**Background**

Truck plants fit dashboards into cabs already built up on their bulkhead frames. Such a unit weighs about 60 kg, is 1.7 m wide and has to go in level. We equip these stations and need an overhead, air-balanced manipulator arm with its own track and dashboard gripper, guided by one operator. We expect to build 60 a year.

**Goals**

- Rated load 100 kg, centred 2,450 mm from the slewing axis. Each unit is proved with 125 kg.
- Work as close as 1.0 m to that axis.
- Carry the load's underside anywhere from 0.3 to 1.4 m above the floor, at 0.25 m/s or more.
- Travel 2.0 m along the track. Slewing has no end stop.
- At full reach, the loaded trolley keeps rolling under a push of 150 N.
- A parked arm resists a sideways push of 50 N at full reach.
- If the air supply fails or a hose breaks, the load sinks no faster than 50 mm/s.
- The gripper can't drop a hanging load, and never reports a grip on nothing.

**Constraints**

- The dashboard has two upright handling brackets, 8 mm thick, 100 mm deep and 260 mm high, with outer faces 1,600 mm apart. Each has two 19 mm holes, one 190 mm above the other; the lower is 35 mm above the bracket's foot, and both are 30 mm from its rear edge. The frame reaches 160 mm below the brackets. The centre of mass lies about 0.2 m in front of the holes.
- The rails' underside hangs 3.95 m above the floor, under the roof beams. The track is at most 4 m long.
- Everything together, without the load, weighs at most 550 kg.
- The station has compressed air at 0.7 MPa, 0.8 at most, and no electricity.
- Indoor use, two shifts a day.
- Apart from the grip on the part itself, gaps that close at the gripper leave a finger the 25 mm of ISO 13854.

## Design

**What the arm has to carry**

I start with masses, because everything hangs. I allow 55 kg for the gripper, 40 for the forearm, 25 for the head at the elbow and 80 for the links and cylinders. With 100 kg at 2,450 mm, the moment about the slewing axis is 155 × 9.81 × 2.45 = 3.7 kN·m from gripper and load, and about 5.4 kN·m with the arm. The real dashboard's centre ends up about 0.35 m in front of the swivel, but 60 kg at 2.8 m is still less than the rated case.

The reach is split into a 1,350 mm lifting link, 200 mm of head and a 900 mm forearm. An elbow that folds 150 degrees each way brings the load in to √(1,550² + 900² − 2 × 1,550 × 900 × cos 30°) = 890 mm with the link level.

**One pressure for every height**

The main pivot sits 1,050 mm below the rails. The link swings 34 degrees down and 24.5 up, which gives 1,350 × (sin 34° + sin 24.5°) = 1,315 mm of lift. At the top, the cylinder lugs still pass about 370 mm below the rails.

With the elbow folded, the gripper's handle frame passes under the body, and a hand on it could be crushed there. A longer stop tube in the lower cylinder therefore ends the lift with the load at 1.45 m. A frame that reached 1,057 mm above the beam's middle would still run 100 mm into the body, so mine ends at 787. That leaves about 160 mm to the body and its limiter rod, and 104 with the bumper squeezed until the limiter's nuts seat; a hand needs 100.

A parallelogram carries the head, so a weight anywhere on the forearm acts as if it hung at the link's end. The load's moment therefore follows the cosine of the lift angle, and I want the cylinders to do the same. I anchor them 250 mm above and below the main pivot and attach them to lugs 1,060 mm along the link. Their levers are 250 mm when level, 205 to 209 mm at the bottom of the lift and about 227 mm at the top. One cylinder's small error cancels the other's, so one pressure balances the load at every height to within 1%.

Arm and load ask about 3.7 kN·m. A single 140 mm cylinder gives 10.8 kN × 0.25 m = 2.7, which is too little. One cylinder with the area of both would need a bore of 198 mm, and its rear cover wouldn't fit into the body's 196 mm front opening. Two 140 mm cylinders, the upper pulling and the lower pushing, give 21.0 kN × 0.25 m = 5.2 kN·m at 0.7 MPa. The rated load floats at about 0.50 MPa and the proof load at about 0.54.

The price is room. The lower barrel runs between the two levelling bars, whose inner faces are 148 mm apart, and its covers are 148 mm across. I let the covers' sides fall away toward the corners, where the bars pass. Cupped spacers at the tail eye keep the barrel from rolling.

**Keeping the load level and the arm where it is left**

With the forearm straight out, the head wants to tip with 2.0 kN·m. Over pivots 150 mm apart that is 13 kN in the levelling link, and 16 kN at the bottom of the lift. Two 60 x 20 x 3 tubes share it. Each would buckle at about 31 kN and sees 8.

With the forearm out sideways, the main link is twisted by 1.57 kN·m. A closed 120 x 100 x 4 tube takes that at 1.57 × 10⁶ / (2 × 116 × 96 × 4) = 18 MPa; an open channel would wind up. Each bearing at its end then carries about 11 kN, so I use sealed spherical roller bearings there, and double-row ball bearings in the levelling link. The levelling link's pin in the body bridges 61 mm from bearing to support and reaches about 185 MPa, hence 42CrMo4 for the body's pins. The shorter head pins are C45.

For each degree that the elbow axis leans, the load drifts with 155 × 9.81 × sin 1° = 27 N. So the levelling link's pin at the body hangs in two adjuster strips, which jack screws move 6 mm either way.

A straight forearm would need a gripper column about 700 mm longer, and the hose couplings would be out of reach. I crank the forearm down 705 mm instead. It is a 100 x 80 x 4 box throughout, at 39 MPa near the elbow.

The three upright axes turn in opposed taper roller bearings with ring nuts. At the slew, the bearing shoulders are 102 mm apart, so neither bearing sees more than 5.4 / 0.102 = 53 kN. Between them, the hub's 39 mm wall is turned down to 14 mm, which saves 8 kg and leaves it at 34 MPa. The post, 177.8 x 6 tube, works at 40 MPa.

**A trolley that is lifted on one side**

With the arm square to the track, 5.4 kN·m over a 772 mm gauge pushes one rail down with about 9.7 kN and the other up with 4.3. Wheels on top of a beam would come off. Mine run inside channels, with 1 mm of play between lower and upper running strips. The crowned wheels would roll grooves into aluminium, so the strips are hard-rolled stainless steel. At the end stops, a pair of buffers takes 460 J; the loaded trolley weighs about 550 kg and brings only 275 J at 1 m/s.

**Letting go only when the load stands**

Hooks under the brackets would be simple, but they lose the frame as soon as the cab lifts it. I push two 18 mm pins into each bracket instead. Padded nests hold the bracket within 3 mm, and the pins' points find a hole up to 8 mm off. Each jaw slides 50 mm on a profile rail. A 20 mm spacer on the cylinder rod keeps 27 mm open for a finger. The nests are 40 mm wide and leave the same 27 mm to the shut jaws; at 44 mm they would leave the bare 25, with nothing for the welds to pull.

A plunger valve between the pins must feel the bracket before the circuit accepts "load". Release needs both hands, and the jaws open only when the lift cylinders' pressure has fallen to nearly the empty setting, which a hanging load prevents above the bottom end of the lift. A check valve keeps each jaw shut without air, until what it traps has leaked away.

**Air across the joints**

All the balancing valves sit in a box behind the body. Only one air line has to cross the slew, so a single-passage rotary union there leaves the slewing endless. At the elbow, the hoses run through the hollow spindle and simply twist. The swivel gets a union with six passages.

Piloted check valves in the cylinder ports trap the air if the supply sags or stop is pressed. Air fuses behind them shut if a lift hose breaks. A separate 1.5 litre receiver applies the parking brakes.

**Sixty a year**

That number doesn't pay for casting patterns. Frames are laser-cut plate and sawn tube, welded, with bearing seats and joint faces machined afterwards. Plates therefore have plain outlines and few bends, and holes stay reachable for a drill. Spindles, bosses and pins are turned. Bearings, seals, valves, gripper cylinders and profile rails are bought. Two-shift use calls for sealed bearings in the links and a grease nipple at each taper-bearing housing.

The track goes up first, then the trolley, post and slew unit, then the body, links, head and cylinders. Forearm, tool and control box follow. Once its brake drum is lifted off, the swivel unscrews as a unit, and gauges with bleed valves sit under the box and on the receiver.

**Against the brief**

The changes asked for below aren't in the model that follows; all of them hold up its release.

- Rated load and reach: met at 2,450 mm with the link level; 5.2 kN·m against 3.7. At the bottom of the lift, reach falls to about 2,220 mm, and at the top to 2,330.
- Proof load: enough force by calculation; to be tested.
- Nearest radius: met, 890 mm at worst.
- Underside of load: met, 0.14 to 1.45 m.
- Lifting speed: designed for 0.3 m/s; to be tested, as it depends on air flow.
- Travel: met, 2,040 mm on a 3.3 m track; another 200 mm of rail would only add 4 kg. Endless slewing: met.
- Push on the trolley: 14 kN of wheel load at 1% is 140 N, close to the limit; to be tested.
- Parked arm: about 155 N·m at the slew, or 63 N at full reach; to be tested with real linings. Missed once the receiver has leaked down, as told below. The trolley has no brake, so along the rails only its rolling resistance holds it; to be tested too, and if it yields to 50 N, the trolley needs a brake of its own.
- Air failure: a broken sensing hose should let the arm sink at about 20 mm/s; to be tested. Missed for a torn lift hose: one that loses less than the 9 l/s at which the air fuses shut may let it sink faster than the limit. A valve must shut the check valves when a lift hose drops below the pilot pressure of the relay that feeds it; its setting has to be found on torn hoses, and quick lifts may trip it.
- Gripper interlocks: missed at the bottom end of the lift, and once the jaws' trapped air is gone, both as told below; elsewhere the circuit's logic holds, to be tested. Finger gap: met, with 27 mm at the cylinders and at the nests; at the welded nests it is to be measured on each gripper.
- Mass: missed once the other changes are in. As drawn, the parts add up to about 547 kg, with head, links and cylinders heavier than I first allowed, and the hoses to about 2. That leaves 1 kg for the larger brakes, the jaw latches and the two valves asked for here, which will weigh more. Where to save the rest has to be worked out, and the total is to be weighed.
- Air only: met, as no part in the model needs electricity.
- Two shifts a day: life isn't shown; for bearings and welds it has to be worked out from the station's load cycles.

Some weak spots remain. The slew brake parks the arm but won't stop a swinging load. The brakes need air and let go once the receiver has leaked down. They must be closed by springs and opened by air on larger pistons, with a hand release to free anyone trapped when the air is gone; the force, also for a swinging load, has to be worked out. The release interlock can't tell a stand from the arm's bottom bumper, where the load is still about 135 mm above the floor. A valve worked by the main link must block the release below about 0.22 m, midway between the bumper and the lowest stand at 0.3 m, so nothing can be set down lower; its cam, its seat and its hoses have to be worked out. The jaws need spring latches that hold them when their cylinders have leaked empty; these have to be designed, too.

design.py (build123d, millimetres) builds the pieces and their assembly, and ends with product, the parts list, where each made piece names the folder of its shop programs. Part 1 of 6:

FILE: design.py
"""Overhead air-balanced manipulator, 100 kg at 2,450 mm, with its track and a dashboard gripper."""
import functools
import math

from build123d import *

UP, DOWN, FORE, AFT, LEFT, RIGHT = (0, 0, 1), (0, 0, -1), (1, 0, 0), (-1, 0, 0), (0, 1, 0), (0, -1, 0)
BOTH = (1, -1)
LOW, HIGH = (Align.CENTER, Align.CENTER, Align.MIN), (Align.CENTER, Align.CENTER, Align.MAX)
G18, G12 = 9.73, 20.96  # ISO 228 pipe threads G1/8 and G1/2
PITCH = {4: 0.7, 5: 0.8, 6: 1, 8: 1.25, 10: 1.5, 12: 1.75, 16: 2, 20: 2.5, 27: 2, 40: 1.5, 50: 1.5, 80: 2, G18: 0.907, G12: 1.814}
CORE = {4: 3.3, 5: 4.2, 6: 5, 8: 6.8, 10: 8.5, 12: 10.2, 27: 25, G18: 8.8, G12: 19}  # tapping drills
CLEAR = {4: 4.5, 5: 5.5, 6: 6.6, 8: 9, 10: 11, 12: 13, 16: 16.5}
TIGHT, BALL_TIGHT = 0.04, 0.025  # interference of the seats of taper roller bearings and of ball bearings
SLIDING = 0.02  # play of the upper cones on their spindles (g6), so that the ring nuts can set the preload
SNUG = 0.975  # free bore of rubber sleeves
WELD_NUT, CLINCH_HOLE = {6: (8, 11, 5), 8: (10.5, 14, 6.5)}, 5.4  # DIN 929: hole, flats, height; hole for an M4 self-clinching nut
SUNK_HEAD = 2.24  # ISO 10642 head, in diameters


def polar(r, angle):
    return r * math.cos(math.radians(angle)), r * math.sin(math.radians(angle))


def circle_of(pcd, count, start=0):
    return [polar(pcd / 2, start + 360 * k / count) for k in range(count)]


def corners_of(w, h, x=0, y=0):
    return [(x + i * w / 2, y + j * h / 2) for i in BOTH for j in BOTH]


def hole(at, along, d, depth, **more):
    """A drilled hole; more: countersink or ream."""
    return dict(at=at, along=along, d=d, depth=depth, **more)


def tapped(at, along, size, depth):
    return hole(at, along, CORE[size], depth + 3 * PITCH[size], tap=size, tap_depth=depth)


def drilled_through(points, d, thickness, **more):
    return [hole((x, y, thickness), DOWN, d, thickness + 5, **more) for x, y in points]


def pin_bores(points, thickness):
    """Reamed 30 H7."""
    return drilled_through(points, PIN_D - 0.5, thickness, ream=PIN_D)


def tapped_through(points, size, thickness):
    return [tapped((x, y, thickness), DOWN, size, thickness + 2 * PITCH[size]) for x, y in points]


def grease_way(at, along, wall):
    """For an M6 nipple, through a housing's wall between its bearings"""
    return [tapped(at, along, 6, 8), hole(at, along, 4, wall + 3)]


# ---- Track. Its frame lies on the slew axis, level with the rails' underside.
RAIL_L, TRACK_MID, TRACK_HALF = 3300, 700, 430
RAIL_W, RAIL_H, RAIL_WEB, RAIL_FLANGE = 65, 135, 24, 14
SLOT_Z, SLOT_MOUTH, SLOT_LIP, SLOT_W, SLOT_DEEP = (40, 95), 11, 5, 21, 12
RAIL_VOIDS = [(15, 18), (RAIL_H - 15, 18)]  # height and size of the hollows
STRIP_W, STRIP_T, STRIP_SUNK, STRIP_Y = 30, 4, 1, -44  # steel running strips
RIB_X, RIB_W, RIB_H, RIB_WALL = (-1425, 0, 1555), 100, 50, 3  # the last rib carries the span wire past the end of the travel
HANGER_W, HANGER_H, HANGER_T, HANGER_BOLT_X = 110, RAIL_H + RIB_H + 5, 10, 35
RIB_DRAIN = 12  # lets the plating bath out of the closed rib
GUSSET_T = 6
GUSSET = [(0, 10), (10, 10), (45, 180), (0, 180)]
WIRE_ARM = [(0, 10), (275, -60), (275, -95), (320, -95), (320, -15), (0, 120)]
WIRE_OUT, WIRE_Z, FEED_Z, FEED_HOLE = 297, -35, -72, 20.5  # the coil hangs clear of the fully raised arm
WIRE_Y = TRACK_HALF + HANGER_T + WIRE_OUT
COIL_D, COIL_TURNS, COIL_TAIL = 165, 10, 95
SLOT_BAR = (100, 20, 10)
SLOT_BAR_HOLES = tapped_through([(s * HANGER_BOLT_X, 0) for s in BOTH], 10, SLOT_BAR[2])
STOP_L, STOP_W, STOP_H, STOP_BOLT_X = 60, 40, 90, (-2, 18)
STOP_X = RAIL_L / 2 - STOP_L / 2
STOP_HOLES = [*[tapped((x, STOP_W / 2, 0), RIGHT, 10, 20) for x in STOP_BOLT_X], tapped((-STOP_L / 2, -2, 0), FORE, 10, 14)]
RAIL_HOLES = [hole((s * (STOP_X + x), 0, RAIL_H / 2), RIGHT, CLEAR[10], RAIL_WEB + 4) for s in BOTH for x in STOP_BOLT_X]
BUFFER_D, BUFFER_H, BUFFER_STUD = 40, 30, 12
TRACK_BUFFER = (80, 40, 70)  # height, width, length: a pair takes 460 J, and the loaded trolley brings 275 J at 1 m/s

# ---- Trolley and post
SIDE_L, SIDE_H, SIDE_T, SIDE_Y, FRAME_Z = 980, 130, 8, 355, -8
WHEEL_D, WHEEL_W, WHEEL_X = 100, 28, (-435, -325, 325, 435)
WHEEL_LIP, WHEEL_CROWN = 3, 1000  # the crown keeps the load in the tread's middle when an axle tilts
WHEEL_Z = RAIL_FLANGE - STRIP_SUNK + STRIP_T + WHEEL_D / 2
WHEEL_BEARING = (20, 47, 20.6)  # 3204
AXLE_COLLAR, AXLE_STUD, CIRCLIP_T = 20, 30, 1.2
AXLE_CIRCLIP = dict(groove=19, t=CIRCLIP_T, band=2.6, lug=4)  # DIN 471
CROSS_X, CROSS_H, CROSS_W, CROSS_WALL = 240, 100, 50, 6
GROMMET_D, GROMMET_Z = 25, 10
CROSS_L = 2 * (SIDE_Y - SIDE_T)
STIFFENER = (SIDE_L / 2 - CROSS_X + CROSS_W / 2, 40, 30, 3)  # a closed tube along the top of each overhang carries its twist into the cross member
PLATE_W, PLATE_L, PLATE_T, PLATE_BOLT_X, PLATE_BOLT_Y = 480, 600, 15, 210, (-265, 0, 265)
PLATE_BOLTS = [(s * PLATE_BOLT_X, y) for s in BOTH for y in PLATE_BOLT_Y]
BOLT_PAD = (38, 80, 10)  # welded to the cross member's web and flange under each nut
BOLT_PAD_X = CROSS_X - CROSS_WALL - BOLT_PAD[0] / 2
CROSS_HOLES = [*[hole((y, CROSS_X - PLATE_BOLT_X, -CROSS_H / 2), UP, CLEAR[12], CROSS_WALL + 5) for y in PLATE_BOLT_Y], hole((0, 0, GROMMET_Z), LEFT, GROMMET_D, CROSS_WALL + 8)]
GUIDE_ARM, GUIDE_ARM_Z, GUIDE_X, GUIDE_D, GUIDE_W = (95, 42, 10), 22, 560, 50, 20
GUIDE_Y, GUIDE_SET = TRACK_HALF - RAIL_W - GUIDE_D / 2, 2  # each roller is set to its rail in a slot
STRIKER_T, STRIKER_Y = 10, (GUIDE_Y - GUIDE_ARM[1] / 2, GUIDE_Y + GUIDE_ARM[1] / 2 + 1, TRACK_HALF - RAIL_WEB - 3)  # it stands on the guide arm and reaches into the rail
STRIKER_Z = (RAIL_H / 2 - TRACK_BUFFER[0] / 2 - 4, GUIDE_ARM_Z + GUIDE_ARM[2], RAIL_H / 2 + TRACK_BUFFER[0] / 2 + 4)
TOW_X, TOW_Z, TOW_D, TOW_RUN, TOW_DROOP, TOW_TIP, TOW_R = 420, -26, 10, 760, 7.5, 328, 30
TOW_BLOCK, TOW_EYE = (25, 25, 32), (76, 36, GUSSET_T)
TOW_BLOCK_HOLES = [hole((0, -TOW_BLOCK[1] / 2, TOW_Z - FRAME_Z), LEFT, TOW_D + 0.2, 30), tapped((TOW_BLOCK[0] / 2, 0, TOW_Z - FRAME_Z), AFT, 6, 10)]
POST_D, POST_WALL, POST_FLANGE_T, POST_HEAD_D = 177.8, 6, 15, 270
POST_HEAD_BOLTS, POST_FOOT_BOLTS = circle_of(230, 8, 22.5), circle_of(250, 6, 30)
PLATE_HOLES, POST_HEAD_HOLES = tapped_through(POST_HEAD_BOLTS, 12, PLATE_T), drilled_through(POST_HEAD_BOLTS, 14, POST_FLANGE_T)

# ---- Slew unit. Heights count from the main link's pivot
RAIL_OVER = 1050
SLEW_BEARING, SLEW_SEAL, SLEW_NUT = (80, 125, 29, 22), (100, 125, 12), (80, 105, 15)  # 32016
DISC_D, DISC_T, SLEW_DISC_Z = 310, 3, 553  # the brake pistons flex the thin discs onto the fixed pads
HUB_D, HUB_FOOT, HUB_TOP, HUB_PILOT, HUB_STEP, HUB_SPIGOT, HUB_BORE = 190, 544, 740, 140, 180, 150, 112
HUB_WAIST = (140, 590, 670)  # diameter, from, to: turned down between the bearings to save weight
SLEW_FLANGE_D, SLEW_FLANGE_Z, SLEW_FLANGE_T, SLEW_TAB, SLEW_TAB_TURN = 300, 680, 20, 180, 22
SLEW_SEATS = (588, 690)  # shoulders of the two outer rings
SLEW_WASHER, SLEW_NUT_Z = dict(ring=95, outer=112, t=1.75, tab=10, inward=3.5, teeth=19), SLEW_SEATS[1] + SLEW_BEARING[2]  # DIN 5406 MB16
SLEW_DISC_SCREWS, HUB_CAP_SCREWS = circle_of(165, 8), circle_of(138, 4, 45)
SLEW_UNION_HEX, SLEW_UNION_H = 22, 70  # the rotor's hexagon stands clear of the cap for a spanner
TORQUE_ARM, TORQUE_PIN, TORQUE_HOLE = 48, 6, 7  # each union's stator floats on its rotor: a loose pin only keeps it from turning
HUB_GREASE = grease_way((0, HUB_WAIST[0] / 2, sum(SLEW_SEATS) / 2), RIGHT, (HUB_WAIST[0] - HUB_BORE) / 2)
HUB_CAP_T = 6
HUB_HOLES = [*[tapped((x, y, SLEW_DISC_Z + DISC_T / 2), UP, 6, 14) for x, y in SLEW_DISC_SCREWS], *[tapped((x, y, HUB_TOP), DOWN, 6, 12) for x, y in HUB_CAP_SCREWS], *HUB_GREASE]
HUB_CAP_HOLES = drilled_through([(TORQUE_ARM, 0)], TORQUE_HOLE, HUB_CAP_T) + drilled_through(HUB_CAP_SCREWS, CLEAR[6], HUB_CAP_T)
SLEW_FLANGE_HOLES = tapped_through([polar(SLEW_TAB, SLEW_TAB_TURN)], 8, SLEW_FLANGE_T) + drilled_through(POST_FOOT_BOLTS, CLEAR[12], SLEW_FLANGE_T)
POST_FOOT_HOLES = tapped_through(POST_FOOT_BOLTS, 12, POST_FLANGE_T)
POST_FOOT_Z = SLEW_FLANGE_Z + SLEW_FLANGE_T - RAIL_OVER
POST_L = FRAME_Z - PLATE_T - POST_FOOT_Z - 2 * POST_FLANGE_T
SPIGOT_D, SPINDLE_BOLTS, SPINDLE_FLANGE = 60, circle_of(132, 8, 22.5), (160, 22)

# ---- Body: x toward the elbow, z from the main link's pivot
BODY_TOP, BODY_FOOT, BODY_HALF, BODY_DEEP, BODY_GAP = 500, -300, 135, 125, 98
BODY_T, BODY_BEND, TOP_T, BACK_T = 5, 10, 20, 5
CHEEK_TOP = BODY_TOP - TOP_T
HAUNCH_FROM, HAUNCH_GAP = 300, 80  # the front flanges widen toward the top
TIE_H = 25
LINK_GAP, ANCHOR = 150, 250  # levelling link below the main link; cylinders above and below it
PIN_D, PIN_PLAY = 30, 0.04
LINK_BEARING, BAR_BEARING = (30, 62, 25), (30, 62, 20)  # sealed spherical rollers BS2-2206 and double row balls 4206
BOSS_D, BOSS_Z, CAP_D, CAP_T, CAP_SCREWS = 60, (ANCHOR, 0, -ANCHOR), 58, 3, circle_of(45, 4, 45)
BOSS_HOLES = [tapped((x, y, BODY_HALF - BODY_GAP), DOWN, 6, 12) for x, y in CAP_SCREWS]
SPACER_D, END_WASHER = 40, (40, 8)
ADJUSTER_W, ADJUSTER_T, ADJUSTER_OVER, ADJUSTER_LOCK, ADJUSTER_SLOT, ADJUSTER_ROOM = 56, 20, 32, -95, (17, CLEAR[8]), 52
CHEEK_OPENINGS = [*[(z, BOSS_D + 0.3) for z in BOSS_Z], (-LINK_GAP, ADJUSTER_ROOM)]
JACK_X, JACK_Y, JACK_BLOCK = 55, BODY_HALF + ADJUSTER_T / 2, (20, 40, 20)
JACK_HOLES = [tapped((JACK_BLOCK[0] / 2, 0, JACK_Y - BODY_HALF), AFT, 10, JACK_BLOCK[0] + 3)]
SLEW_SPINDLE_TOP, SLEW_SPINDLE_FOOT = HUB_TOP - 3, CHEEK_TOP + 2
SLEW_KEYWAY = dict(wide=SLEW_WASHER["tab"], floor=36, foot=SLEW_NUT_Z - 1, top=SLEW_SPINDLE_TOP)
AIR_BORE, PORT_DEEP = 18, 14  # the spindle's bore carries the air supply
SLEW_SPINDLE_HOLES = [*[tapped((x, y, BODY_TOP), UP, 12, SPINDLE_FLANGE[1] + 4) for x, y in SPINDLE_BOLTS],
                      tapped((0, 0, SLEW_SPINDLE_FOOT), UP, G12, PORT_DEEP), tapped((0, 0, SLEW_SPINDLE_TOP), DOWN, G12, PORT_DEEP)]

# ---- Parallelogram
LINK_L, LIFT, LIFT_LOW, LIFT_HIGH = 1350, 13, -34, 24.5  # higher up, the handle frame would come too close to the body
LIFT_OVER = 3  # the bumpers in the cylinders give this much before the limiter's nuts seat
LINK_W, LINK_H, LINK_WALL, LINK_OVER, LINK_HALF = 120, 100, 4, 52, 94
EYE_D, LINK_BOSS_BORE, EYE_TAIL, EYE_T = 80, 54, 60, 25
BAR_H, BAR_W, BAR_WALL = 60, 20, 3
BRIDGE, BRIDGE_AT = (130, 172, 5), 570
LUG_AT, LUG_OUT, LUG_R, LUG_T, LUG_FOOT, LUG_GAP = 1060, 225, 35, 10, (-100, 60), 37.4
SADDLE = (200, 100, 10)
LIMIT_AT, LIMIT_Y, LIMIT_PIVOT, LIMIT_ROD = 195, 120, (185, -250), 357
LIMIT_D, LIMIT_PITCH = 16, 1.5
LIMIT_EYE = dict(bore=25, ball=35.5, wide=20, eye=23, head=56, reach=50, neck=25, flats=26, thread=LIMIT_D, deep=19)
TRUNNION_D, FORK_GAP, FORK_T, FORK_H, FORK_END, FORK_LAP = 40, 30, 6, 75, 220, 70
TRUNNION_L, TRUNNION_SEAT = FORK_GAP + 2 * FORK_T, (29, 4)  # spot face for the stop nuts
TRUNNION_HOLES = [hole((TRUNNION_D / 2, 0, TRUNNION_L / 2), AFT, LIMIT_D + 0.3, TRUNNION_D + 5)]
KEEPER, KEEPER_SCREWS = (85, 60, 3), [(28, 0), (-40, 0)]  # covers the trunnion's end
KEEPER_X = FORK_END - LIMIT_PIVOT[0] - KEEPER[0] / 2
BODY_EAR = (70, 70)  # stands opposite the limiter's fork
FORK_HOLES = tapped_through(KEEPER_SCREWS, 5, FORK_T)
LIMIT_SPACER = (30, 25.2, 3)
STUB_D, STUB_TAIL_D, STUB_L = 64, 40, LIMIT_Y - LIMIT_EYE["wide"] / 2 - LINK_W / 2  # its tail is welded into both walls of the link
STUB_END = STUB_L + LIMIT_EYE["wide"] + LIMIT_SPACER[2]

# ---- Lift cylinders, bore 140 of ISO 3320, with the rod, rod thread and ports of ISO 15552; lengths count from the anchor pin
BORE, BARREL_D, BARREL_L, ROD_D = 140, 148, 540, 32
ROD_GROUND = ROD_D - 0.08  # f7 once it is chromed
COVER_W, COVER_R, COVER_T, COVER_SPIGOT, NOSE_D, NOSE_L = BARREL_D, 13, 36, 12, 50, 15
COVER_FLAT, COVER_CORNER = 36, 70.5  # the sides fall away from the port flats, so that the corners pass between the levelling bars
TIE_RODS, TIE_OVER = corners_of(116, 116), 17
ROD_EYE = dict(bore=30, ball=50, wide=37, eye=25, head=70, reach=110, neck=40, flats=41, thread=27, deep=51)  # ISO 8139
CUP_D, CUP_BORE, CUP_MOUTH, CUP_FLOOR, CUP_PLAY = 58, 46, 44, 5, 0.5  # the anchor spacers' cups stand close to the tail eye's faces, and keep the barrel from rolling
CUP_DEEP = (LUG_GAP - ROD_EYE["eye"]) / 2 - CUP_PLAY
JAM_T, ROD_THREAD, ROD_ENTERS = 14, 54, 36
ROD_LEAD = (28, 6)  # a polished 18 degree cone leads the gland's bush and seal from the thread onto the rod
REAR_AT = ROD_EYE["reach"] + JAM_T
FRONT_AT = REAR_AT + 2 * COVER_T + BARREL_L
TIE_THREAD, TIE_ENTERS = 24, 22
TIE_L = TIE_ENTERS + BARREL_L + COVER_T + TIE_OVER
STUD_ENTERS = 28
STUD_L = ROD_ENTERS + JAM_T + STUD_ENTERS
PISTON_T, PISTON_BACK, PISTON_STUD = 40, 650, 27  # the piston's back face, from the rod's eye
ROD_L = PISTON_BACK + PISTON_STUD - ROD_EYE["reach"] + ROD_ENTERS
COVER_RING, COVER_GROOVE = (BORE - 5, 3), (40, 44)
PISTON_SEAL, PISTON_BAND = (BORE - 15, 8, 15), (BORE - 5, 22, 34)  # groove: root diameter, from, to
ROD_BUSH, ROD_SEAL, ROD_SEAL_AT = (36, 30), (42, 7), -9
BUMPER_D, BUMPER_T, STOP_TUBE_L = 80, 63, (35, 71.25)  # upper and lower: the bumpers meet the upper front cover at the lowest lift, and the lower one at the highest
PORT_R, REAR_SENSE, FRONT_SENSE = 46, (34, -40), (0, -52)  # each cover has a second, small port for sensing and bleeding
COVER_TIE_HOLES = [hole((x, y, 0), UP, CLEAR[12], COVER_T + 5) for x, y in TIE_RODS]
REAR_COVER_HOLES = [*[tapped((x, y, COVER_T), DOWN, 12, TIE_ENTERS + 3) for x, y in TIE_RODS], tapped((PORT_R, 0, 0), UP, G12, PORT_DEEP), hole((PORT_R, 0, COVER_T + COVER_SPIGOT), DOWN, 12, 34), tapped((0, 0, 0), UP, 27, STUD_ENTERS + 2),
                    tapped((*REAR_SENSE, 0), UP, G18, 12), hole((*REAR_SENSE, COVER_T + COVER_SPIGOT), DOWN, 6, 34)]
FRONT_COVER_HOLES = [*COVER_TIE_HOLES, tapped((COVER_W / 2, 0, COVER_T / 2), AFT, G12, PORT_DEEP + 6), hole((PORT_R + 1, 0, COVER_T + COVER_SPIGOT), DOWN, 12, 34),
                     tapped((0, -COVER_W / 2, COVER_T / 2), LEFT, G18, 12), hole((0, -COVER_W / 2, COVER_T / 2), LEFT, 4, COVER_W / 2 + FRONT_SENSE[1]), hole((*FRONT_SENSE, COVER_T + COVER_SPIGOT), DOWN, 6, 34)]
GAITER_D, GAITER_END = 58, 135

# ---- Head and elbow: x forward from the elbow axis, z from the head's upper pivot
HEAD_OUT, ELBOW, ELBOW_MOST = 200, 125, 150
HEAD_T, FACE_X, FACE_TOP, FACE_FOOT = 12, -73, -25, -240
FACE_T = 20  # a stiff face spreads the elbow's moment along the shelves' welds
HEAD_HALF = BODY_GAP + HEAD_T
HEAD_CLIP = (-228, -62)
HEAD_SIDE = [(FACE_X - FACE_T, FACE_FOOT), (FACE_X - FACE_T, FACE_TOP), (-135, 35), (-250, 50), (-265, -50), (-320, -210), (-320, FACE_FOOT)]
HEAD_SIDE_HOLES = tapped_through([HEAD_CLIP], 5, HEAD_T)
HOOD = [(FACE_X + 1, -84), (60, -84), (105, -39), (105, 39), (60, 84), (FACE_X + 1, 84)]
HOOD_T, HOOD_BEND, HOOD_FOOT, HOOD_TOP, HOOD_WINDOW, HOOD_WINDOW_Z = 1.5, 2, -260, -66, (56, 32), -172
SHELF = [(FACE_X, -74), (60, -74), (103.5, -30), (103.5, 30), (60, 74), (FACE_X, 74)]
SHELF_Z, SHELF_T = (-205, -130), 15  # middles and thickness of the plates that carry the housing under the hood
SHELF_HOLES = [tapped((SHELF[2][0], 0, SHELF_T / 2), AFT, 5, 12)]
ELBOW_BEARING, ELBOW_SEAL, ELBOW_NUT = (50, 80, 20, 15.5), (62, 80, 8), (50, 70, 11)  # 32010
HOUSING_D, HOUSING_BORE, HOUSING_FOOT, HOUSING_TOP, ELBOW_SEATS = 110, 70, -249, -87, (-218, -118)
COLLAR_H, ELBOW_SPINDLE_TOP, ELBOW_BORE = 12, -72, 30
ELBOW_WASHER, ELBOW_NUT_Z = dict(ring=61, outer=74, t=1.25, tab=6, inward=2.5, teeth=13), ELBOW_SEATS[1] + ELBOW_BEARING[2] + COLLAR_H  # DIN 5406 MB10
ELBOW_KEYWAY = dict(wide=ELBOW_WASHER["tab"], floor=22, foot=ELBOW_NUT_Z - 1, top=ELBOW_SPINDLE_TOP)
ELBOW_GREASE = grease_way((HOUSING_D / 2, 0, HOOD_WINDOW_Z), AFT, (HOUSING_D - HOUSING_BORE) / 2)
ELBOW_DISC_Z, ELBOW_FLANGE_D, ELBOW_FLANGE_T, ELBOW_BOLTS = -269, 150, 12, [polar(62, s * a) for s in BOTH for a in (60, 90, 120)]
ELBOW_FLANGE_Z = ELBOW_DISC_Z - DISC_T / 2 - ELBOW_FLANGE_T
ELBOW_SPINDLE_HOLES = [tapped((x, y, ELBOW_DISC_Z + DISC_T / 2), UP, 10, 19) for x, y in ELBOW_BOLTS]

# ---- Disc brakes: from the pads' centre in the disc's middle plane, y outward, z toward the piston
PAD_X, PAD_Y, PAD_D, PAD_T, PAD_GAP, PAD_SET = 40, 130, 32, 5, 1, 0.25
CALLIPER_W, CALLIPER_FOOT, CALLIPER_TOP, CALLIPER_BORE, CALLIPER_FLOOR = 65, 5, 52, 56, 32
CALLIPER_SCREWS, CALLIPER_PORT = [(s * 20, 42) for s in BOTH], 18
CLIP_Z, CLIP_T, CLIP_D, BRAKE_PISTON_T, BRAKE_RING = 8, 2, 59, 12, (51, 3)
JAW_T, JAW_TOE, JAW_TOE_T, JAW_TOE_W, JAW_KNEE = 15, -24, 12, 36, 28
CALLIPER_HOLES = [*[hole((x, CALLIPER_W / 2, z), RIGHT, CLEAR[8], CALLIPER_W + 4) for x, z in CALLIPER_SCREWS],
                  tapped((0, CALLIPER_PORT, CALLIPER_TOP), DOWN, G18, 8), hole((0, CALLIPER_PORT, CALLIPER_TOP), DOWN, 4, 23)]
BRAKE_JAW_HOLES = [*[hole((x, CALLIPER_W / 2 + JAW_T, z), RIGHT, CLEAR[8], JAW_T + 4) for x, z in CALLIPER_SCREWS], tapped((0, 0, JAW_TOE), UP, 10, JAW_TOE_T + 3)]
BRAKE_LUG_T, BRAKE_LUG_FOOT = 12, 8
BRAKE_LUG_HOLES = tapped_through(CALLIPER_SCREWS, 8, BRAKE_LUG_T)
BRAKE_SPRING, LEVER_SPRING = dict(outer=54, inner=47, fitted=10), dict(wire=1, outer=10, fitted=22, free=28, coils=8)

# ---- Forearm: x from the elbow axis toward the wrist, z as on the head
ARM_L, ARM_H, ARM_W, ARM_WALL = 900, 100, 80, 4
ARM_TOP, ROOT_END, DROP_X, DROP_TOP, DROP_FOOT, END_TOP, END_X = -305, 250, 335, -480, -808, -1010, 770
ARM_HUB_D, ARM_HUB_WALL, ARM_HUB_FOOT = 90, 8, -410
ELBOW_BUFFER, ELBOW_STOP_AT = dict(d=50, high=50, thread=10, stud=14), (217, -342)  # two buffers under the head meet the root tube here
STOP_PLATE, WEDGE_L, WEDGE_H, WEDGE_TAPER = (70, 2 * HEAD_HALF, 12), 50, 120, 180 - ELBOW_MOST
WEDGE_X, WEDGE_HALF, _ = Vector(ELBOW_STOP_AT[0], ARM_W / 2 + ELBOW_BUFFER["high"]).rotate(Axis.Z, ELBOW_MOST)
WEDGE_FOOT = FACE_FOOT - STOP_PLATE[2] - WEDGE_H
WEDGE_HOLES = [tapped((0, s * WEDGE_HALF, ELBOW_STOP_AT[1] - WEDGE_FOOT), (*polar(1, s * (ELBOW_MOST + 90)), 0), 10, 17) for s in BOTH]
TAIL_L, TAIL_W, TAIL_T, TAIL_Z = 190, 50, 12, -322
TAIL_SCREWS = [(-60 - 18 * k, 0) for k in range(3)]  # they blank the holes for a parking catch
TAIL_HOLES = tapped_through(TAIL_SCREWS, 5, TAIL_T)
KNEE_OUTER = [(DROP_X + ARM_H, DROP_TOP), (DROP_X + ARM_H, ARM_TOP), (ROOT_END, ARM_TOP)]
KNEE_INNER = [(ROOT_END, ARM_TOP - ARM_H), (DROP_X, DROP_TOP)]
CRANK_UNDER, CRANK_OVER = 173, 120  # legs of the two 45 degree slants
CRANK_OUTER = [(DROP_X, DROP_FOOT), (DROP_X, END_TOP - ARM_H + CRANK_UNDER), (DROP_X + CRANK_UNDER, END_TOP - ARM_H), (END_X, END_TOP - ARM_H)]
CRANK_INNER = [(END_X, END_TOP), (DROP_X + ARM_H + CRANK_OVER, END_TOP), (DROP_X + ARM_H, END_TOP + CRANK_OVER), (DROP_X + ARM_H, DROP_FOOT)]
WRAP_W, WRAP_BEND, CRANK_SWEEP = ARM_W - 2 * ARM_WALL, 8, 70
HAND_HOLE, KNEE_HOLE, CRANK_HOLE = 50, (378, -357), (386, -905)
HOSE_HOLE, HOSE_HOLE_AT, LOOP_HOLE, LOOP_X = 40, (532, -1055), 30, 690
CORNER_HOLE, CORNER_HOLE_AT = 16, (497, -1074)
CRANK_EAR, CRANK_EAR_AT = 30, (481, -1106)
SELECTOR_AT, SELECTOR_SCREW_Y, SELECTOR_PORT_Y, SELECTOR_HOLE = Vector(CRANK_INNER[2]) + polar(115, -45), 24, 6, 26  # the brake selector on the slant
CRANK_ROOF_HOLES = [hole((SELECTOR_AT.X, SELECTOR_AT.Y, WRAP_W / 2), (*polar(1, 225), 0), SELECTOR_HOLE, ARM_WALL + 2),
                    *[tapped((SELECTOR_AT.X, SELECTOR_AT.Y, WRAP_W / 2 + s * SELECTOR_SCREW_Y), (*polar(1, 225), 0), 5, ARM_WALL + 2) for s in BOTH]]
GRAB_AT, GRAB_SPAN = (460, -992), 117
GRAB_SCREWS = [(GRAB_AT[0] + x, GRAB_AT[1] + z) for x, z in circle_of(GRAB_SPAN, 2, -45)]
BULKHEAD_X, BULKHEAD, COUPLING_OUT = 635, (36, 100, 4), 20
COUPLING_Z = [END_TOP - ARM_H / 2 + 19 * (1.5 - k) for k in range(4)]
END_PLATE = (126, 120, 12)
TIE_BRIDGE, TIE_BRIDGE_Z, TIE_BRIDGE_X = (44, 16, 5), -870, (-250, -550)

# ---- Wrist and swivel: from the swivel's axis, z as on the head
WRIST_BACK, WRIST_FRONT, WRIST_W, WRIST_TOP, WRIST_FOOT, WRIST_BORE = END_X + END_PLATE[2] - ARM_L, 45, 110, -1000, -1090, 78
WRIST_Y = -10  # the block stands out on the brake's side
WRIST_NEAR = WRIST_Y - WRIST_W / 2
SWIVEL_BEARING, SWIVEL_SEAL, SWIVEL_NUT = (40, 68, 19, 14.5), (50, 68, 8), (40, 58, 9)  # 32008
SWIVEL_FLANGE_D, ADAPTER_T, SWIVEL_FLANGE_T, SWIVEL_D, SWIVEL_BORE, SWIVEL_FOOT, SWIVEL_SEATS = 118, 22, 12, 86, 58, -1215, (-1185, -1129)
SWIVEL_TOP = WRIST_FOOT - ADAPTER_T
SWIVEL_PILOT, ADAPTER_TOP, SWIVEL_SEAMS = (78, 3), WRIST_FOOT + 5, (-1167, -1149)
SWIVEL_WASHER, SWIVEL_NUT_Z = dict(ring=50, outer=62, t=1.25, tab=6, inward=2.5, teeth=13), SWIVEL_SEATS[1] + SWIVEL_BEARING[2]  # DIN 5406 MB8
SWIVEL_NUT_TOP, SWIVEL_THREAD_END = SWIVEL_NUT_Z + SWIVEL_WASHER["t"] + SWIVEL_NUT[2], SWIVEL_NUT_Z + SWIVEL_NUT[2] + 3
ADAPTER_SCREWS, SWIVEL_SCREWS, ADAPTER_SUNK = corners_of(68, 68), circle_of(102, 8, 22.5), 9
DRUM_D, DRUM_FOOT, DRUM_TOP, DRUM_SEAT, DRUM_CUP, DRUM_FLOOR = 76, -1082, -1018, 38, 52, -1058  # the drum stands on the ring nut, and the union lies in its cup
SWIVEL_SPINDLE_TOP, HOSE_BORE = -1053, 25
DRUM_KEY, DRUM_CIRCLIP, DRUM_CIRCLIP_Z = (6, 6, 40), dict(groove=36, t=1.75, band=4.2, lug=5.8), DRUM_FLOOR + 0.3  # DIN 6885 and DIN 471
SWIVEL_KEYWAY = dict(wide=DRUM_KEY[0], floor=15.5, foot=SWIVEL_NUT_Z - 1, top=SWIVEL_SPINDLE_TOP)  # takes the washer's tab and the key
DRUM_KEYWAY_R = SWIVEL_KEYWAY["floor"] + DRUM_KEY[1] + 0.3
UNION_D, UNION_FOOT, UNION_NECK, UNION_FLANGE, UNION_SCREWS, UNION_TURN = 50, -21, 20, (74, 5), circle_of(64, 4, 45), 45  # heights from the drum's top
DRUM_HOLES = [tapped((x, y, DRUM_TOP), DOWN, 5, 10) for x, y in UNION_SCREWS]
TOOL_FLANGE_D, TOOL_FLANGE_T, TOOL_FACE, TOOL_BOLTS = 130, 15, -1235, circle_of(105, 6)  # six M10 on a 105 circle round a 60 pilot
LOCK_RAM = dict(bore=63, wide=75.5, bolts=corners_of(56.5, 56.5), long=59, stroke=10, out=8)  # ISO 21287
COMPACT_ROD, COMPACT_PORT, COMPACT_RECESS = 16, 8, (32, 2)
SHOE, SHOE_R, SHOE_PLAY, LINING_T, SHOE_GAP = (44, 60, 6), 7, 0.2, 4, 0.5
SHOE_BACK = -(DRUM_D / 2 + SHOE_GAP + LINING_T + SHOE[2])
SHOE_POCKET, SHOE_POCKET_DEEP = (SHOE[0] + 2 * SHOE_PLAY, SHOE[1] + 2 * SHOE_PLAY, SHOE_R + SHOE_PLAY), 35  # its walls guide the shoe and take the braking force
LEVER_Z, LEVER_T, LEVER_SLOT, LEVER_FLOOR, LEVER_PIVOT, LEVER_PUSH, LEVER_PIN, LEVER_PIN_L = -1050, 25, 26, -35, (29, -56), -73, 8, 80
LEVER_EYE, LEVER_NOSE_R, LEVER_RELIEF, LEVER_TAIL_W, LEVER_CRANK = 17, 60, 2.5, 10, (-25, -55)
LEVER_SWING = 0.9  # brings the shoe to the drum
LEVER_FACE = WRIST_NEAR + LOCK_RAM["out"] + LEVER_TAIL_W
WRIST_HOLES = [*[tapped((x, y, WRIST_FOOT), UP, 8, 14) for x, y in ADAPTER_SCREWS],
               *[tapped((LEVER_PUSH + x, WRIST_NEAR, LEVER_Z + z), LEFT, 6, 13) for x, z in LOCK_RAM["bolts"]],
               hole((*LEVER_PIVOT, WRIST_TOP), DOWN, LEVER_PIN - 0.2, LEVER_PIN_L + 3, ream=LEVER_PIN),
               hole((*polar(TORQUE_ARM, UNION_TURN), WRIST_TOP), DOWN, TORQUE_HOLE, 12)]
ADAPTER_HOLES = [*[hole((x, y, SWIVEL_TOP), UP, CLEAR[8], ADAPTER_T + 4) for x, y in ADAPTER_SCREWS], *[tapped((x, y, SWIVEL_TOP), UP, 8, 15) for x, y in SWIVEL_SCREWS]]
SWIVEL_GREASE = grease_way((0, SWIVEL_D / 2, sum(SWIVEL_SEATS) / 2), RIGHT, (SWIVEL_D - SWIVEL_BORE) / 2)
SWIVEL_HOLES = [*[hole((x, y, SWIVEL_TOP), DOWN, CLEAR[8], SWIVEL_FLANGE_T + 4) for x, y in SWIVEL_SCREWS], *SWIVEL_GREASE]
SWIVEL_SPINDLE_HOLES = [tapped((x, y, TOOL_FACE), UP, 10, TOOL_FLANGE_T + 3) for x, y in TOOL_BOLTS]
LEVER_HOLES = [hole((*LEVER_PIVOT, LEVER_T), DOWN, LEVER_PIN - 0.2, LEVER_T + 5, ream=LEVER_PIN + 0.05)]

# ---- Gripper: from the middle of its beam
COLUMN_D, COLUMN_WALL, COLUMN_L, COLUMN_HOLE, COLUMN_HOLE_Z = 76.1, 5, 525, 36, 110
BEAM_L, BEAM_W, BEAM_H, BEAM_WALL = 2000, 100, 80, 3
BEAM_DROP = TOOL_FLANGE_T + COLUMN_L + BEAM_H / 2
COLUMN_TAIL = BEAM_H + 6  # the column passes through the beam, and is welded to both its walls
BEAM_HOLES = [hole((0, 0, s * BEAM_H / 2), (0, 0, -s), COLUMN_D + 0.4, BEAM_WALL + 2) for s in BOTH]
BRACKET_X, BRACKET_T, BRACKET_Y, BRACKET_Z = 800, 8, -115, (-35, 225)  # the dashboard's handling brackets: outer face, thickness, rear edge, foot and top
GRIP_PINS, GRIP_PIN_D, GRIP_PIN_L, GRIP_PAD, PAD_SQUEEZE = [(-145, 0), (-145, 190)], 18, 75, (50, 40), 1
GRIP_POINT = (3, 15)  # the shanks are plain, so that they slide out of the brackets wherever they bear
GRIP_STROKE, BLADE_T, JAW_PLATE = 50, 10, (80, 100, 10)
GRIP_RAM = dict(bore=50, wide=65.5, bolts=corners_of(46.5, 46.5), long=95, stroke=GRIP_STROKE, out=7)  # ISO 21287
BLADE_X = BRACKET_X + GRIP_PAD[1] - PAD_SQUEEZE
CARRIAGE_X = BLADE_X + BLADE_T + JAW_PLATE[0] / 2
WAY_L, WAY_W, WAY_H, WAY_SCREWS, WAY_SUNK = 160, 23, 22, (-60, 0, 60), 9  # profile rail, size 25
WAY_X = CARRIAGE_X + GRIP_STROKE / 2
WAY_PAD = (WAY_L, 50, 10)
WAY_PAD_HOLES = tapped_through([(x, 0) for x in WAY_SCREWS], 6, WAY_PAD[2])
CARRIAGE_H, CARRIAGE_BOLTS = 36, corners_of(45, 57)
JAW_Y = -(BEAM_W / 2 + WAY_PAD[2] + CARRIAGE_H)
BLADE = [(JAW_Y, -50), (JAW_Y, 52), (22, 52), (22, 105), (-120, 220), (-175, 220), (-175, -50)]
RAM_Z, RAM_BRACKET = 80, (76, 78, 8)
ROD_SPACER = (20, 10.5, 20)  # leaves a finger the 25 mm of ISO 13854 between the shut jaw and its cylinder
RAM_X = BLADE_X - ROD_SPACER[2] - GRIP_RAM["out"] - GRIP_RAM["long"]
NEST_X, NEST_W, NEST_T, NEST_PLAY, NEST_LIP, NEST_FLARE, REST_PAD = 792, 40, 5, 3, 35, polar(40, 150), (40, 250, 10)  # the nests line the pins up with their holes
NEST_Y, NEST_BEND = BRACKET_Y + REST_PAD[2], 8
NEST = [(NEST_Y + y, z + s * (NEST_PLAY + flare)) for s, z in zip(BOTH, BRACKET_Z[::-1]) for y, flare in [(NEST_FLARE[0] - NEST_LIP, NEST_FLARE[1]), (-NEST_LIP, 0), (0, 0)][::s]]
NEST_ARM_X, NEST_ARM_T = 796, 8
NEST_ARM = [(-BEAM_W / 2, -34), (-BEAM_W / 2, 150), (-85, 215), (NEST_Y + NEST_T, 215), (NEST_Y + NEST_T, -25)]
JAW_VALVE_AT = (GRIP_PINS[0][0], sum(BRACKET_Z) / 2)  # between the pins: its plunger meets the part's bracket, and opens it in the last 3 mm of the jaw's stroke
JAW_VALVE, JAW_VALVE_NOSE, JAW_VALVE_TRAVEL, JAW_PORT = (30, 30, 36), (16, 30), [-2, 6], (8, -26)
HANDLE_D, HANDLE_WALL, HANDLE_Y, HANDLE_R, HANDLE_X = 50, 2, 650, 150, (45, 575)
HANDLE_RISE, HANDLE_LEAN, HANDLE_SLANT, HANDLE_SLOPE, HANDLE_RUN = 275, 35, 110, 6, 270  # low enough for a hand to fit under the body
POST_RISE, POST_LEAN, POST_END = 395, 35, 100
TOP_RAIL = (470, 60, 90, 2)  # length, width, height, wall
UPRIGHT_Y = HANDLE_Y + (TOP_RAIL[1] + HANDLE_D) / 2  # the second upright laps behind the top rail
CONSOLE, CONSOLE_Z = (HANDLE_X[1] - HANDLE_X[0] + 20, 130, UPRIGHT_Y - HANDLE_Y - HANDLE_D), 370
STATION, STATION_SCREWS = (380, 100, 70), corners_of(400, 70)
CONSOLE_HOLES = tapped_through(STATION_SCREWS, 5, CONSOLE[2])
WALL_Y, WALL_T, WALL_HALF, WALL_FOOT, FASCIA_Y, FASCIA_HALF = -210, 60, 860, -195, -600, 800  # the dashboard on its bulkhead frame

# ---- Control box: x across, y up, z away from the body
BOX_W, BOX_H, BOX_DEEP, BOX_T, BOX_BEND, BOX_Z = 280, 350, 228, 2, 2, 215
DOOR_RIM, DOOR_STAND, DOOR_PLAY, DOOR_SCREW_Y, DOOR_SCREW_IN = 50, 27, 0.5, 115, 12
BOX_BOLTS, BOX_SPACER = corners_of(218, 310), (16, 10)
WINDOW, WINDOW_R, WINDOW_Y = (56, 110), 12, (-60, 65)
PANEL = (256, 334, 5)
PANEL_Z = BOX_T + BOX_SPACER[1] + PANEL[2]
FOOT_T, FOOT_SPAN, COLLAR = 4, 76, 14  # every valve has a foot with two screws, and push-in collars that face the door
VALVES = {  # place on the panel, height, and ports (x, y, hose)
    "Manifold-1": ((-80, 35), 30, {"in": (-16, 20, 12), "relay": (14, 20, 12), "empty": (-22, -24, 6), "load": (-22, -6, 6), "receiver": (4, -24, 6), "tool": (22, -24, 6), "sense": (0, -6, 4)}),
    "Regulator-1": ((-80, -68), 36, {"in": (-24, 14, 6), "out": (24, 14, 6), "gauge": (25, -14, 4)}),
    "Regulator-2": ((-80, -120), 36, {"in": (-24, 14, 6), "out": (24, 14, 6), "gauge": (25, -14, 4)}),
    "Release valve-1": ((-80, -23), 26, {"cylinders": (-6, -8, 4), "reference": (10, -8, 4), "light": (22, 6, 4)}),
    "Safety valve-1": ((-80, 105), 26, {"sense": (-4, -12, 4), "lower": (9, -12, 4), "run": (22, -12, 4), "upper": (22, 1, 4), "relay": (10, 10, 4), "open": (22, 13, 4), "reference": (-24, -12, 4)}),
    "Reservoir-1": ((80, -114), 100, {"in": (16, -4, 6), "out": (-2, 15, 6), "trim": (-8, -12, 6)}),
    "Selector-1": ((80, -63), 26, {"empty": (-22, 8, 6), "load": (-22, -8, 6), "out": (-5, 0, 6), "load pilot": (10, -5, 4), "empty pilot": (23, -5, 4)}),
    "Logic block-1": ((80, -23), 36, {"light": (-23, -13, 4), "open": (-23, 0, 4), "run": (-23, 13, 4), "load": (-8, -13, 6), "empty": (-8, 0, 6), "brake": (-8, 13, 6),
                                      "load pilot": (10, -13, 4), "clear": (10, 13, 4), "empty pilot": (23, -13, 4), "brakes": (23, 0, 4), "fast": (23, 13, 4)}),
    "Relay-1": ((80, 32), 55, {"in": (-15, 15, 12), "upper": (16, 16, 12), "lower": (16, -16, 12), "pilot": (-8, -22, 6), "block": (-22, -10, 4)}),
    "Brake valve-1": ((80, 126), 26, {"in": (-20, -8, 6), "slew": (-8, 10, 6), "elbow": (-2, -8, 6), "wrist": (10, 8, 6), "pilot": (24, 0, 4)}),
}
RELAY_L, EXHAUST_Z, LOWERING_L, LOWERING_PILOT = 64, 24, 28, 28  # the lowering valve is screwed into the relay's exhaust
GAUGE_BLOCK, GAUGE_BLOCK_Z, GAUGE_TAPS, GAUGE_SCREWS = (84, 24, 20), 170, circle_of(40, 2), circle_of(72, 2)  # on the floor: gauge and bleed valve face the fitter below
GAUGE_PORTS, GAUGE_HOLE = {"cylinders": -30, "upper": -18, "lower": -6}, 20
VALVE_SCREWS = [(x + s * FOOT_SPAN / 2, y) for (x, y), _, _ in VALVES.values() for s in BOTH]
PANEL_HOLES = tapped_through(VALVE_SCREWS, 5, PANEL[2])
SERVICE_X, SERVICE_Z, SERVICE_OUT, SERVICE_IN, SERVICE_AXIS = -92, 136, 48, -78, 36  # the service unit on the roof
SERVICE_SCREWS = [(s * FOOT_SPAN / 2, -45) for s in BOTH]
HOSE_INSIDE = {4: 2.5, 6: 4, 12: 8}
CLIP_BORES, CLIP_BAND, CLIP_REACH = (22, 22, 16), 1.5, 19
BACK_CLIPS = [(73, -10), (-73, -130)]
RECEIVER_D, RECEIVER_L, RECEIVER_Z, RECEIVER_FEET = 100, 220, -150, (116, 140)  # behind the body, under the box
RECEIVER_OUT, RECEIVER_PORTS = FOOT_T + RECEIVER_D / 2 + 2, {"in": -6, "brakes": 6}
RECEIVER_BOSS, RECEIVER_TAPS = (18, 6), [((0, 0, RECEIVER_OUT + RECEIVER_D / 2 + 5), UP), ((0, -RECEIVER_L / 2 - 5, RECEIVER_OUT), RIGHT)]  # gauge and drain
BACK_HOLES = tapped_through(BACK_CLIPS + corners_of(*RECEIVER_FEET, 0, RECEIVER_Z), 5, BACK_T)
SHELL = [(-BOX_W / 2, BOX_DEEP), (-BOX_W / 2, 0), (BOX_W / 2, 0), (BOX_W / 2, BOX_DEEP)]
SHELL_HOLES = [hole((s * BOX_W / 2, BOX_DEEP - DOOR_SCREW_IN, BOX_H / 2 + k * DOOR_SCREW_Y), (-s, 0, 0), CLINCH_HOLE, BOX_T + 2) for s in BOTH for k in BOTH]
CHEEK = [(BODY_DEEP, BODY_GAP), (BODY_DEEP, BODY_HALF), (-BODY_DEEP, BODY_HALF), (-BODY_DEEP, BODY_GAP)]


def cheek_holes(side):
    return [hole((0, side * BODY_HALF, ADJUSTER_LOCK), (0, -side, 0), WELD_NUT[8][0], BODY_T + 3),
            *[hole((-BODY_DEEP, side * x, BOX_Z + z), FORE, WELD_NUT[8][0], BODY_T + 3) for x, z in BOX_BOLTS if x > 0]]


# ======== Features that many pieces share

def aim(at, z_dir, x_dir=None):
    return Location(Plane(at, x_dir=x_dir, z_dir=z_dir))


def drill(holes):
    """Drills, taps and countersinks the piece that is being built."""
    for h in holes:
        r, depth = h["d"] / 2, h["depth"]
        wide, down = h.get("tap", h.get("ream", h["d"])) / 2, h.get("tap_depth", depth)
        mouth = [(h["countersink"] / 2, 0), (wide, h["countersink"] / 2 - wide)] if "countersink" in h else [(wide, 0)]
        points = list(dict.fromkeys([(0, 0), *mouth, (wide, down), (r, down), (r, depth), (0, depth + 0.6 * r)]))
        cutter = Solid.revolve(Face(Wire.make_polygon([(x, 0, z) for x, z in points])), 360, Axis.Z)
        add(aim(h["at"], h["along"]) * cutter, mode=Mode.SUBTRACT)


def pierce(points, d):
    """Round holes in the sketch that is being drawn."""
    with Locations(*points):
        Circle(d / 2, mode=Mode.SUBTRACT)


def outline(points, mode=Mode.ADD):
    area = sum(a[0] * b[1] - a[1] * b[0] for a, b in zip(points, [*points[1:], points[0]]))
    return Polygon(*(points if area > 0 else points[::-1]), align=None, mode=mode)


def stepped(start, steps, lead, out):
    """One flank of a turned section. steps: (diameter, to z). Edges get a lead-in chamfer, except those of grooves."""
    points, z = [], start
    high = [out * d for d, _ in steps]
    groove = [0 < k < len(steps) - 1 and high[k - 1] > high[k] < high[k + 1] for k in range(len(steps))]
    for k, (d, to) in enumerate(steps):
        first, last = (not 0 <= n < len(steps) or (high[k] - high[n] > 4 * lead and not groove[n]) for n in (k - 1, k + 1))
        points += [(d / 2 - out * lead, z), (d / 2, z + lead)] if first and d else [(d / 2, z)]
        points += [(d / 2, to - lead), (d / 2 - out * lead, to)] if last and d else [(d / 2, to)]
        z = to
    return points


def turned(start, outside, inside=None, lead=0.5):
    """Half section of a turned piece along z."""
    with BuildSketch(Plane.XZ) as half:
        outline(stepped(start, outside, lead, 1) + stepped(start, inside or [(0, outside[-1][1])], lead, -1)[::-1])
    return half.sketch


def box_section(w, h, wall, plane=Plane.YZ):
    with BuildSketch(plane) as section:
        RectangleRounded(w, h, 2 * wall)
        RectangleRounded(w - 2 * wall, h - 2 * wall, wall, mode=Mode.SUBTRACT)
    return section.sketch


def folded(path, t, radius):
    """Section of a folded sheet that lies to the left of the path; radius is the inside one."""
    points = [Vector(p) for p in path]
    ways = [(b - a).normalized() for a, b in zip(points, points[1:])]
    normals = [Vector(-w.Y, w.X) for w in ways]
    far = [p + (m + n) * (t / (1 + m.dot(n))) for p, m, n in zip(points, [normals[0], *normals], [*normals, normals[-1]])]
    with BuildSketch() as section:
        outline([(p.X, p.Y) for p in points + far[::-1]])
        for k in range(1, len(points) - 1):
            leftward = ways[k - 1].cross(ways[k]).Z > 0
            for corner, r in sorted([(points[k], radius + t * leftward), (far[k], radius + t * (not leftward))], key=lambda c: c[1]):
                fillet(section.vertices().sort_by_distance(corner)[0], r)
    return section.sketch


def round_bar(at, along, d, length, mode=Mode.ADD):
    with Locations(aim(at, along)):
        Cylinder(d / 2, length, align=LOW, mode=mode)


def hexagon(flats, z):
    with BuildSketch(Plane.XY.offset(z)) as section:
        RegularPolygon(flats / 2, 6, major_radius=False)
    return section.sketch


def keyway(wide, floor, foot, top):
    """An end-milled slot on the +x side of the shaft that is being built; it runs out at the top."""
    with BuildSketch(Plane.YZ.offset(floor)) as slot:
        SlotCenterPoint((0, top), (0, foot), wide)
    extrude(slot.sketch, wide, mode=Mode.SUBTRACT)


def make_plate(size, cuts=(), holes=(), corner=0):
    """A rectangular plate on z = 0. cuts: (points, diameter)."""
    with BuildPart() as plate:
        with BuildSketch():
            RectangleRounded(*size[:2], corner) if corner else Rectangle(*size[:2])
            for points, d in cuts:
                pierce(points, d)
        extrude(amount=size[2])
        drill(holes)
    return plate.part


def make_ring(d, bore, t, cuts=(), holes=()):
    """A round plate or a length of tube on z = 0."""
    with BuildPart() as ring:
        with BuildSketch():
            Circle(d / 2)
            for points, size in [*cuts, *[([(0, 0)], bore)] * bool(bore)]:
                pierce(points, size)
        extrude(amount=t)
        drill(holes)
    return ring.part


def make_box_tube(length, w, h, wall, holes=()):
    with BuildPart() as tube:
        extrude(box_section(w, h, wall), length / 2, both=True)
        drill(holes)
    return tube.part

# ======== Track

def rail_section():
    with BuildSketch() as section:
        Rectangle(RAIL_W, RAIL_H, align=(Align.MAX, Align.MIN))
        fillet(section.vertices(), 2)
        with Locations((-RAIL_WEB, RAIL_H / 2)):
            Rectangle(RAIL_W, RAIL_H - 2 * RAIL_FLANGE, align=(Align.MAX, Align.CENTER), mode=Mode.SUBTRACT)
        with Locations((STRIP_Y, RAIL_H / 2)):
            Rectangle(STRIP_W + 0.4, RAIL_H - 2 * (RAIL_FLANGE - STRIP_SUNK), mode=Mode.SUBTRACT)
        with Locations(*[(0, z) for z in SLOT_Z]):
            Rectangle(2 * SLOT_LIP, SLOT_MOUTH, mode=Mode.SUBTRACT)
        for z, high in [*[(z, SLOT_W) for z in SLOT_Z], *RAIL_VOIDS]:
            with Locations((-SLOT_LIP - SLOT_DEEP / 2, z)):
                RectangleRounded(SLOT_DEEP, high, 0.5, mode=Mode.SUBTRACT)
    return section.sketch


def make_rail():
    with BuildPart() as rail:
        extrude(Plane.YZ * rail_section(), RAIL_L / 2, both=True)
        drill(RAIL_HOLES)
    return rail.part


def make_running_strip():
    return make_plate((RAIL_L, STRIP_W, STRIP_T))


def make_rib():
    return make_box_tube(2 * TRACK_HALF, RIB_W, RIB_H, RIB_WALL)


def make_hanger():
    return make_plate((HANGER_W, HANGER_H, HANGER_T), [([(s * HANGER_BOLT_X, z - HANGER_H / 2) for s in BOTH for z in SLOT_Z], CLEAR[10]),
                                                       ([(s * HANGER_BOLT_X, RAIL_H + RIB_H / 2 - HANGER_H / 2) for s in BOTH], RIB_DRAIN)], corner=4)


def make_gusset():
    with BuildPart() as gusset:
        with BuildSketch():
            outline(GUSSET)
        extrude(amount=GUSSET_T)
    return gusset.part


def make_wire_arm():
    with BuildPart() as arm:
        with BuildSketch() as blank:
            outline(WIRE_ARM)
            fillet([v for v in blank.vertices() if v.X > 0], 10)
            pierce([(WIRE_OUT, WIRE_Z)], CLEAR[6])
            pierce([(WIRE_OUT, FEED_Z)], FEED_HOLE)
        extrude(amount=GUSSET_T)
    return arm.part


def make_slot_bar():
    return make_plate(SLOT_BAR, holes=SLOT_BAR_HOLES)


def make_end_stop():
    with BuildPart() as stop:
        Box(STOP_L, STOP_W, STOP_H)
        drill(STOP_HOLES)
    return stop.part


# ======== Trolley and post

def make_trolley_side():
    return make_plate((SIDE_L, SIDE_H, SIDE_T), [([(x, WHEEL_Z - FRAME_Z - SIDE_H / 2) for x in WHEEL_X], 16.2)], corner=5)


def make_cross_member():
    with BuildPart() as channel:
        with BuildSketch(Plane.YZ):
            Rectangle(CROSS_W, CROSS_H, align=(Align.MIN, Align.CENTER))
            with Locations((CROSS_WALL, 0)):
                Rectangle(CROSS_W, CROSS_H - 2 * CROSS_WALL, align=(Align.MIN, Align.CENTER), mode=Mode.SUBTRACT)
        extrude(amount=CROSS_L / 2, both=True)
        drill(CROSS_HOLES)
    return channel.part


def make_bolt_pad():
    return make_plate(BOLT_PAD, [([(PLATE_BOLT_X - BOLT_PAD_X, 0)], CLEAR[12])])


def make_guide_arm():
    with BuildPart() as arm:
        with BuildSketch():
            Rectangle(*GUIDE_ARM[:2])
            with Locations((GUIDE_X - SIDE_L / 2 - GUIDE_ARM[0] / 2, 0)):
                SlotCenterToCenter(2 * GUIDE_SET, 12.4, rotation=90, mode=Mode.SUBTRACT)
        extrude(amount=GUIDE_ARM[2])
    return arm.part


def make_stiffener():
    return make_box_tube(*STIFFENER)


def make_striker():
    with BuildPart() as striker:
        with BuildSketch():
            outline([(STRIKER_Y[i], STRIKER_Z[j]) for i, j in ((0, 1), (1, 1), (1, 0), (2, 0), (2, 2), (0, 2))])
        extrude(amount=STRIKER_T)
    return striker.part


def wheel_section():
    _, seat, wide = WHEEL_BEARING
    return turned(-WHEEL_LIP, [(WHEEL_D, WHEEL_W - WHEEL_LIP)], [(seat - BALL_TIGHT, wide), (seat - 6, WHEEL_W - WHEEL_LIP)], 1)


def make_wheel():
    tread = [(WHEEL_D / 2 - WHEEL_CROWN + math.sqrt(WHEEL_CROWN**2 - z**2), WHEEL_W / 2 - WHEEL_LIP + z) for z in (-WHEEL_W, 0, WHEEL_W)]
    with BuildPart() as wheel:
        revolve(wheel_section(), Axis.Z)
        with BuildSketch(Plane.XZ):
            with BuildLine():
                ThreePointArc(*tread)
                Polyline(tread[2], (WHEEL_D, tread[1][1]), tread[0])
            make_face()
        revolve(axis=Axis.Z, mode=Mode.SUBTRACT)
    return wheel.part


def make_axle():
    seat, _, wide = WHEEL_BEARING
    groove = AXLE_COLLAR + wide
    with BuildPart() as axle:
        revolve(turned(-AXLE_STUD, [(16, -8), (13, -4), (16, 0), (40, AXLE_COLLAR - 5), (28, AXLE_COLLAR), (seat, groove), (seat - 1, groove + CIRCLIP_T + 0.1), (seat, 46)], lead=1), Axis.Z)
    return axle.part


def make_tow_block():
    with BuildPart() as block:
        Box(*TOW_BLOCK, align=HIGH)
        drill(TOW_BLOCK_HOLES)
    return block.part
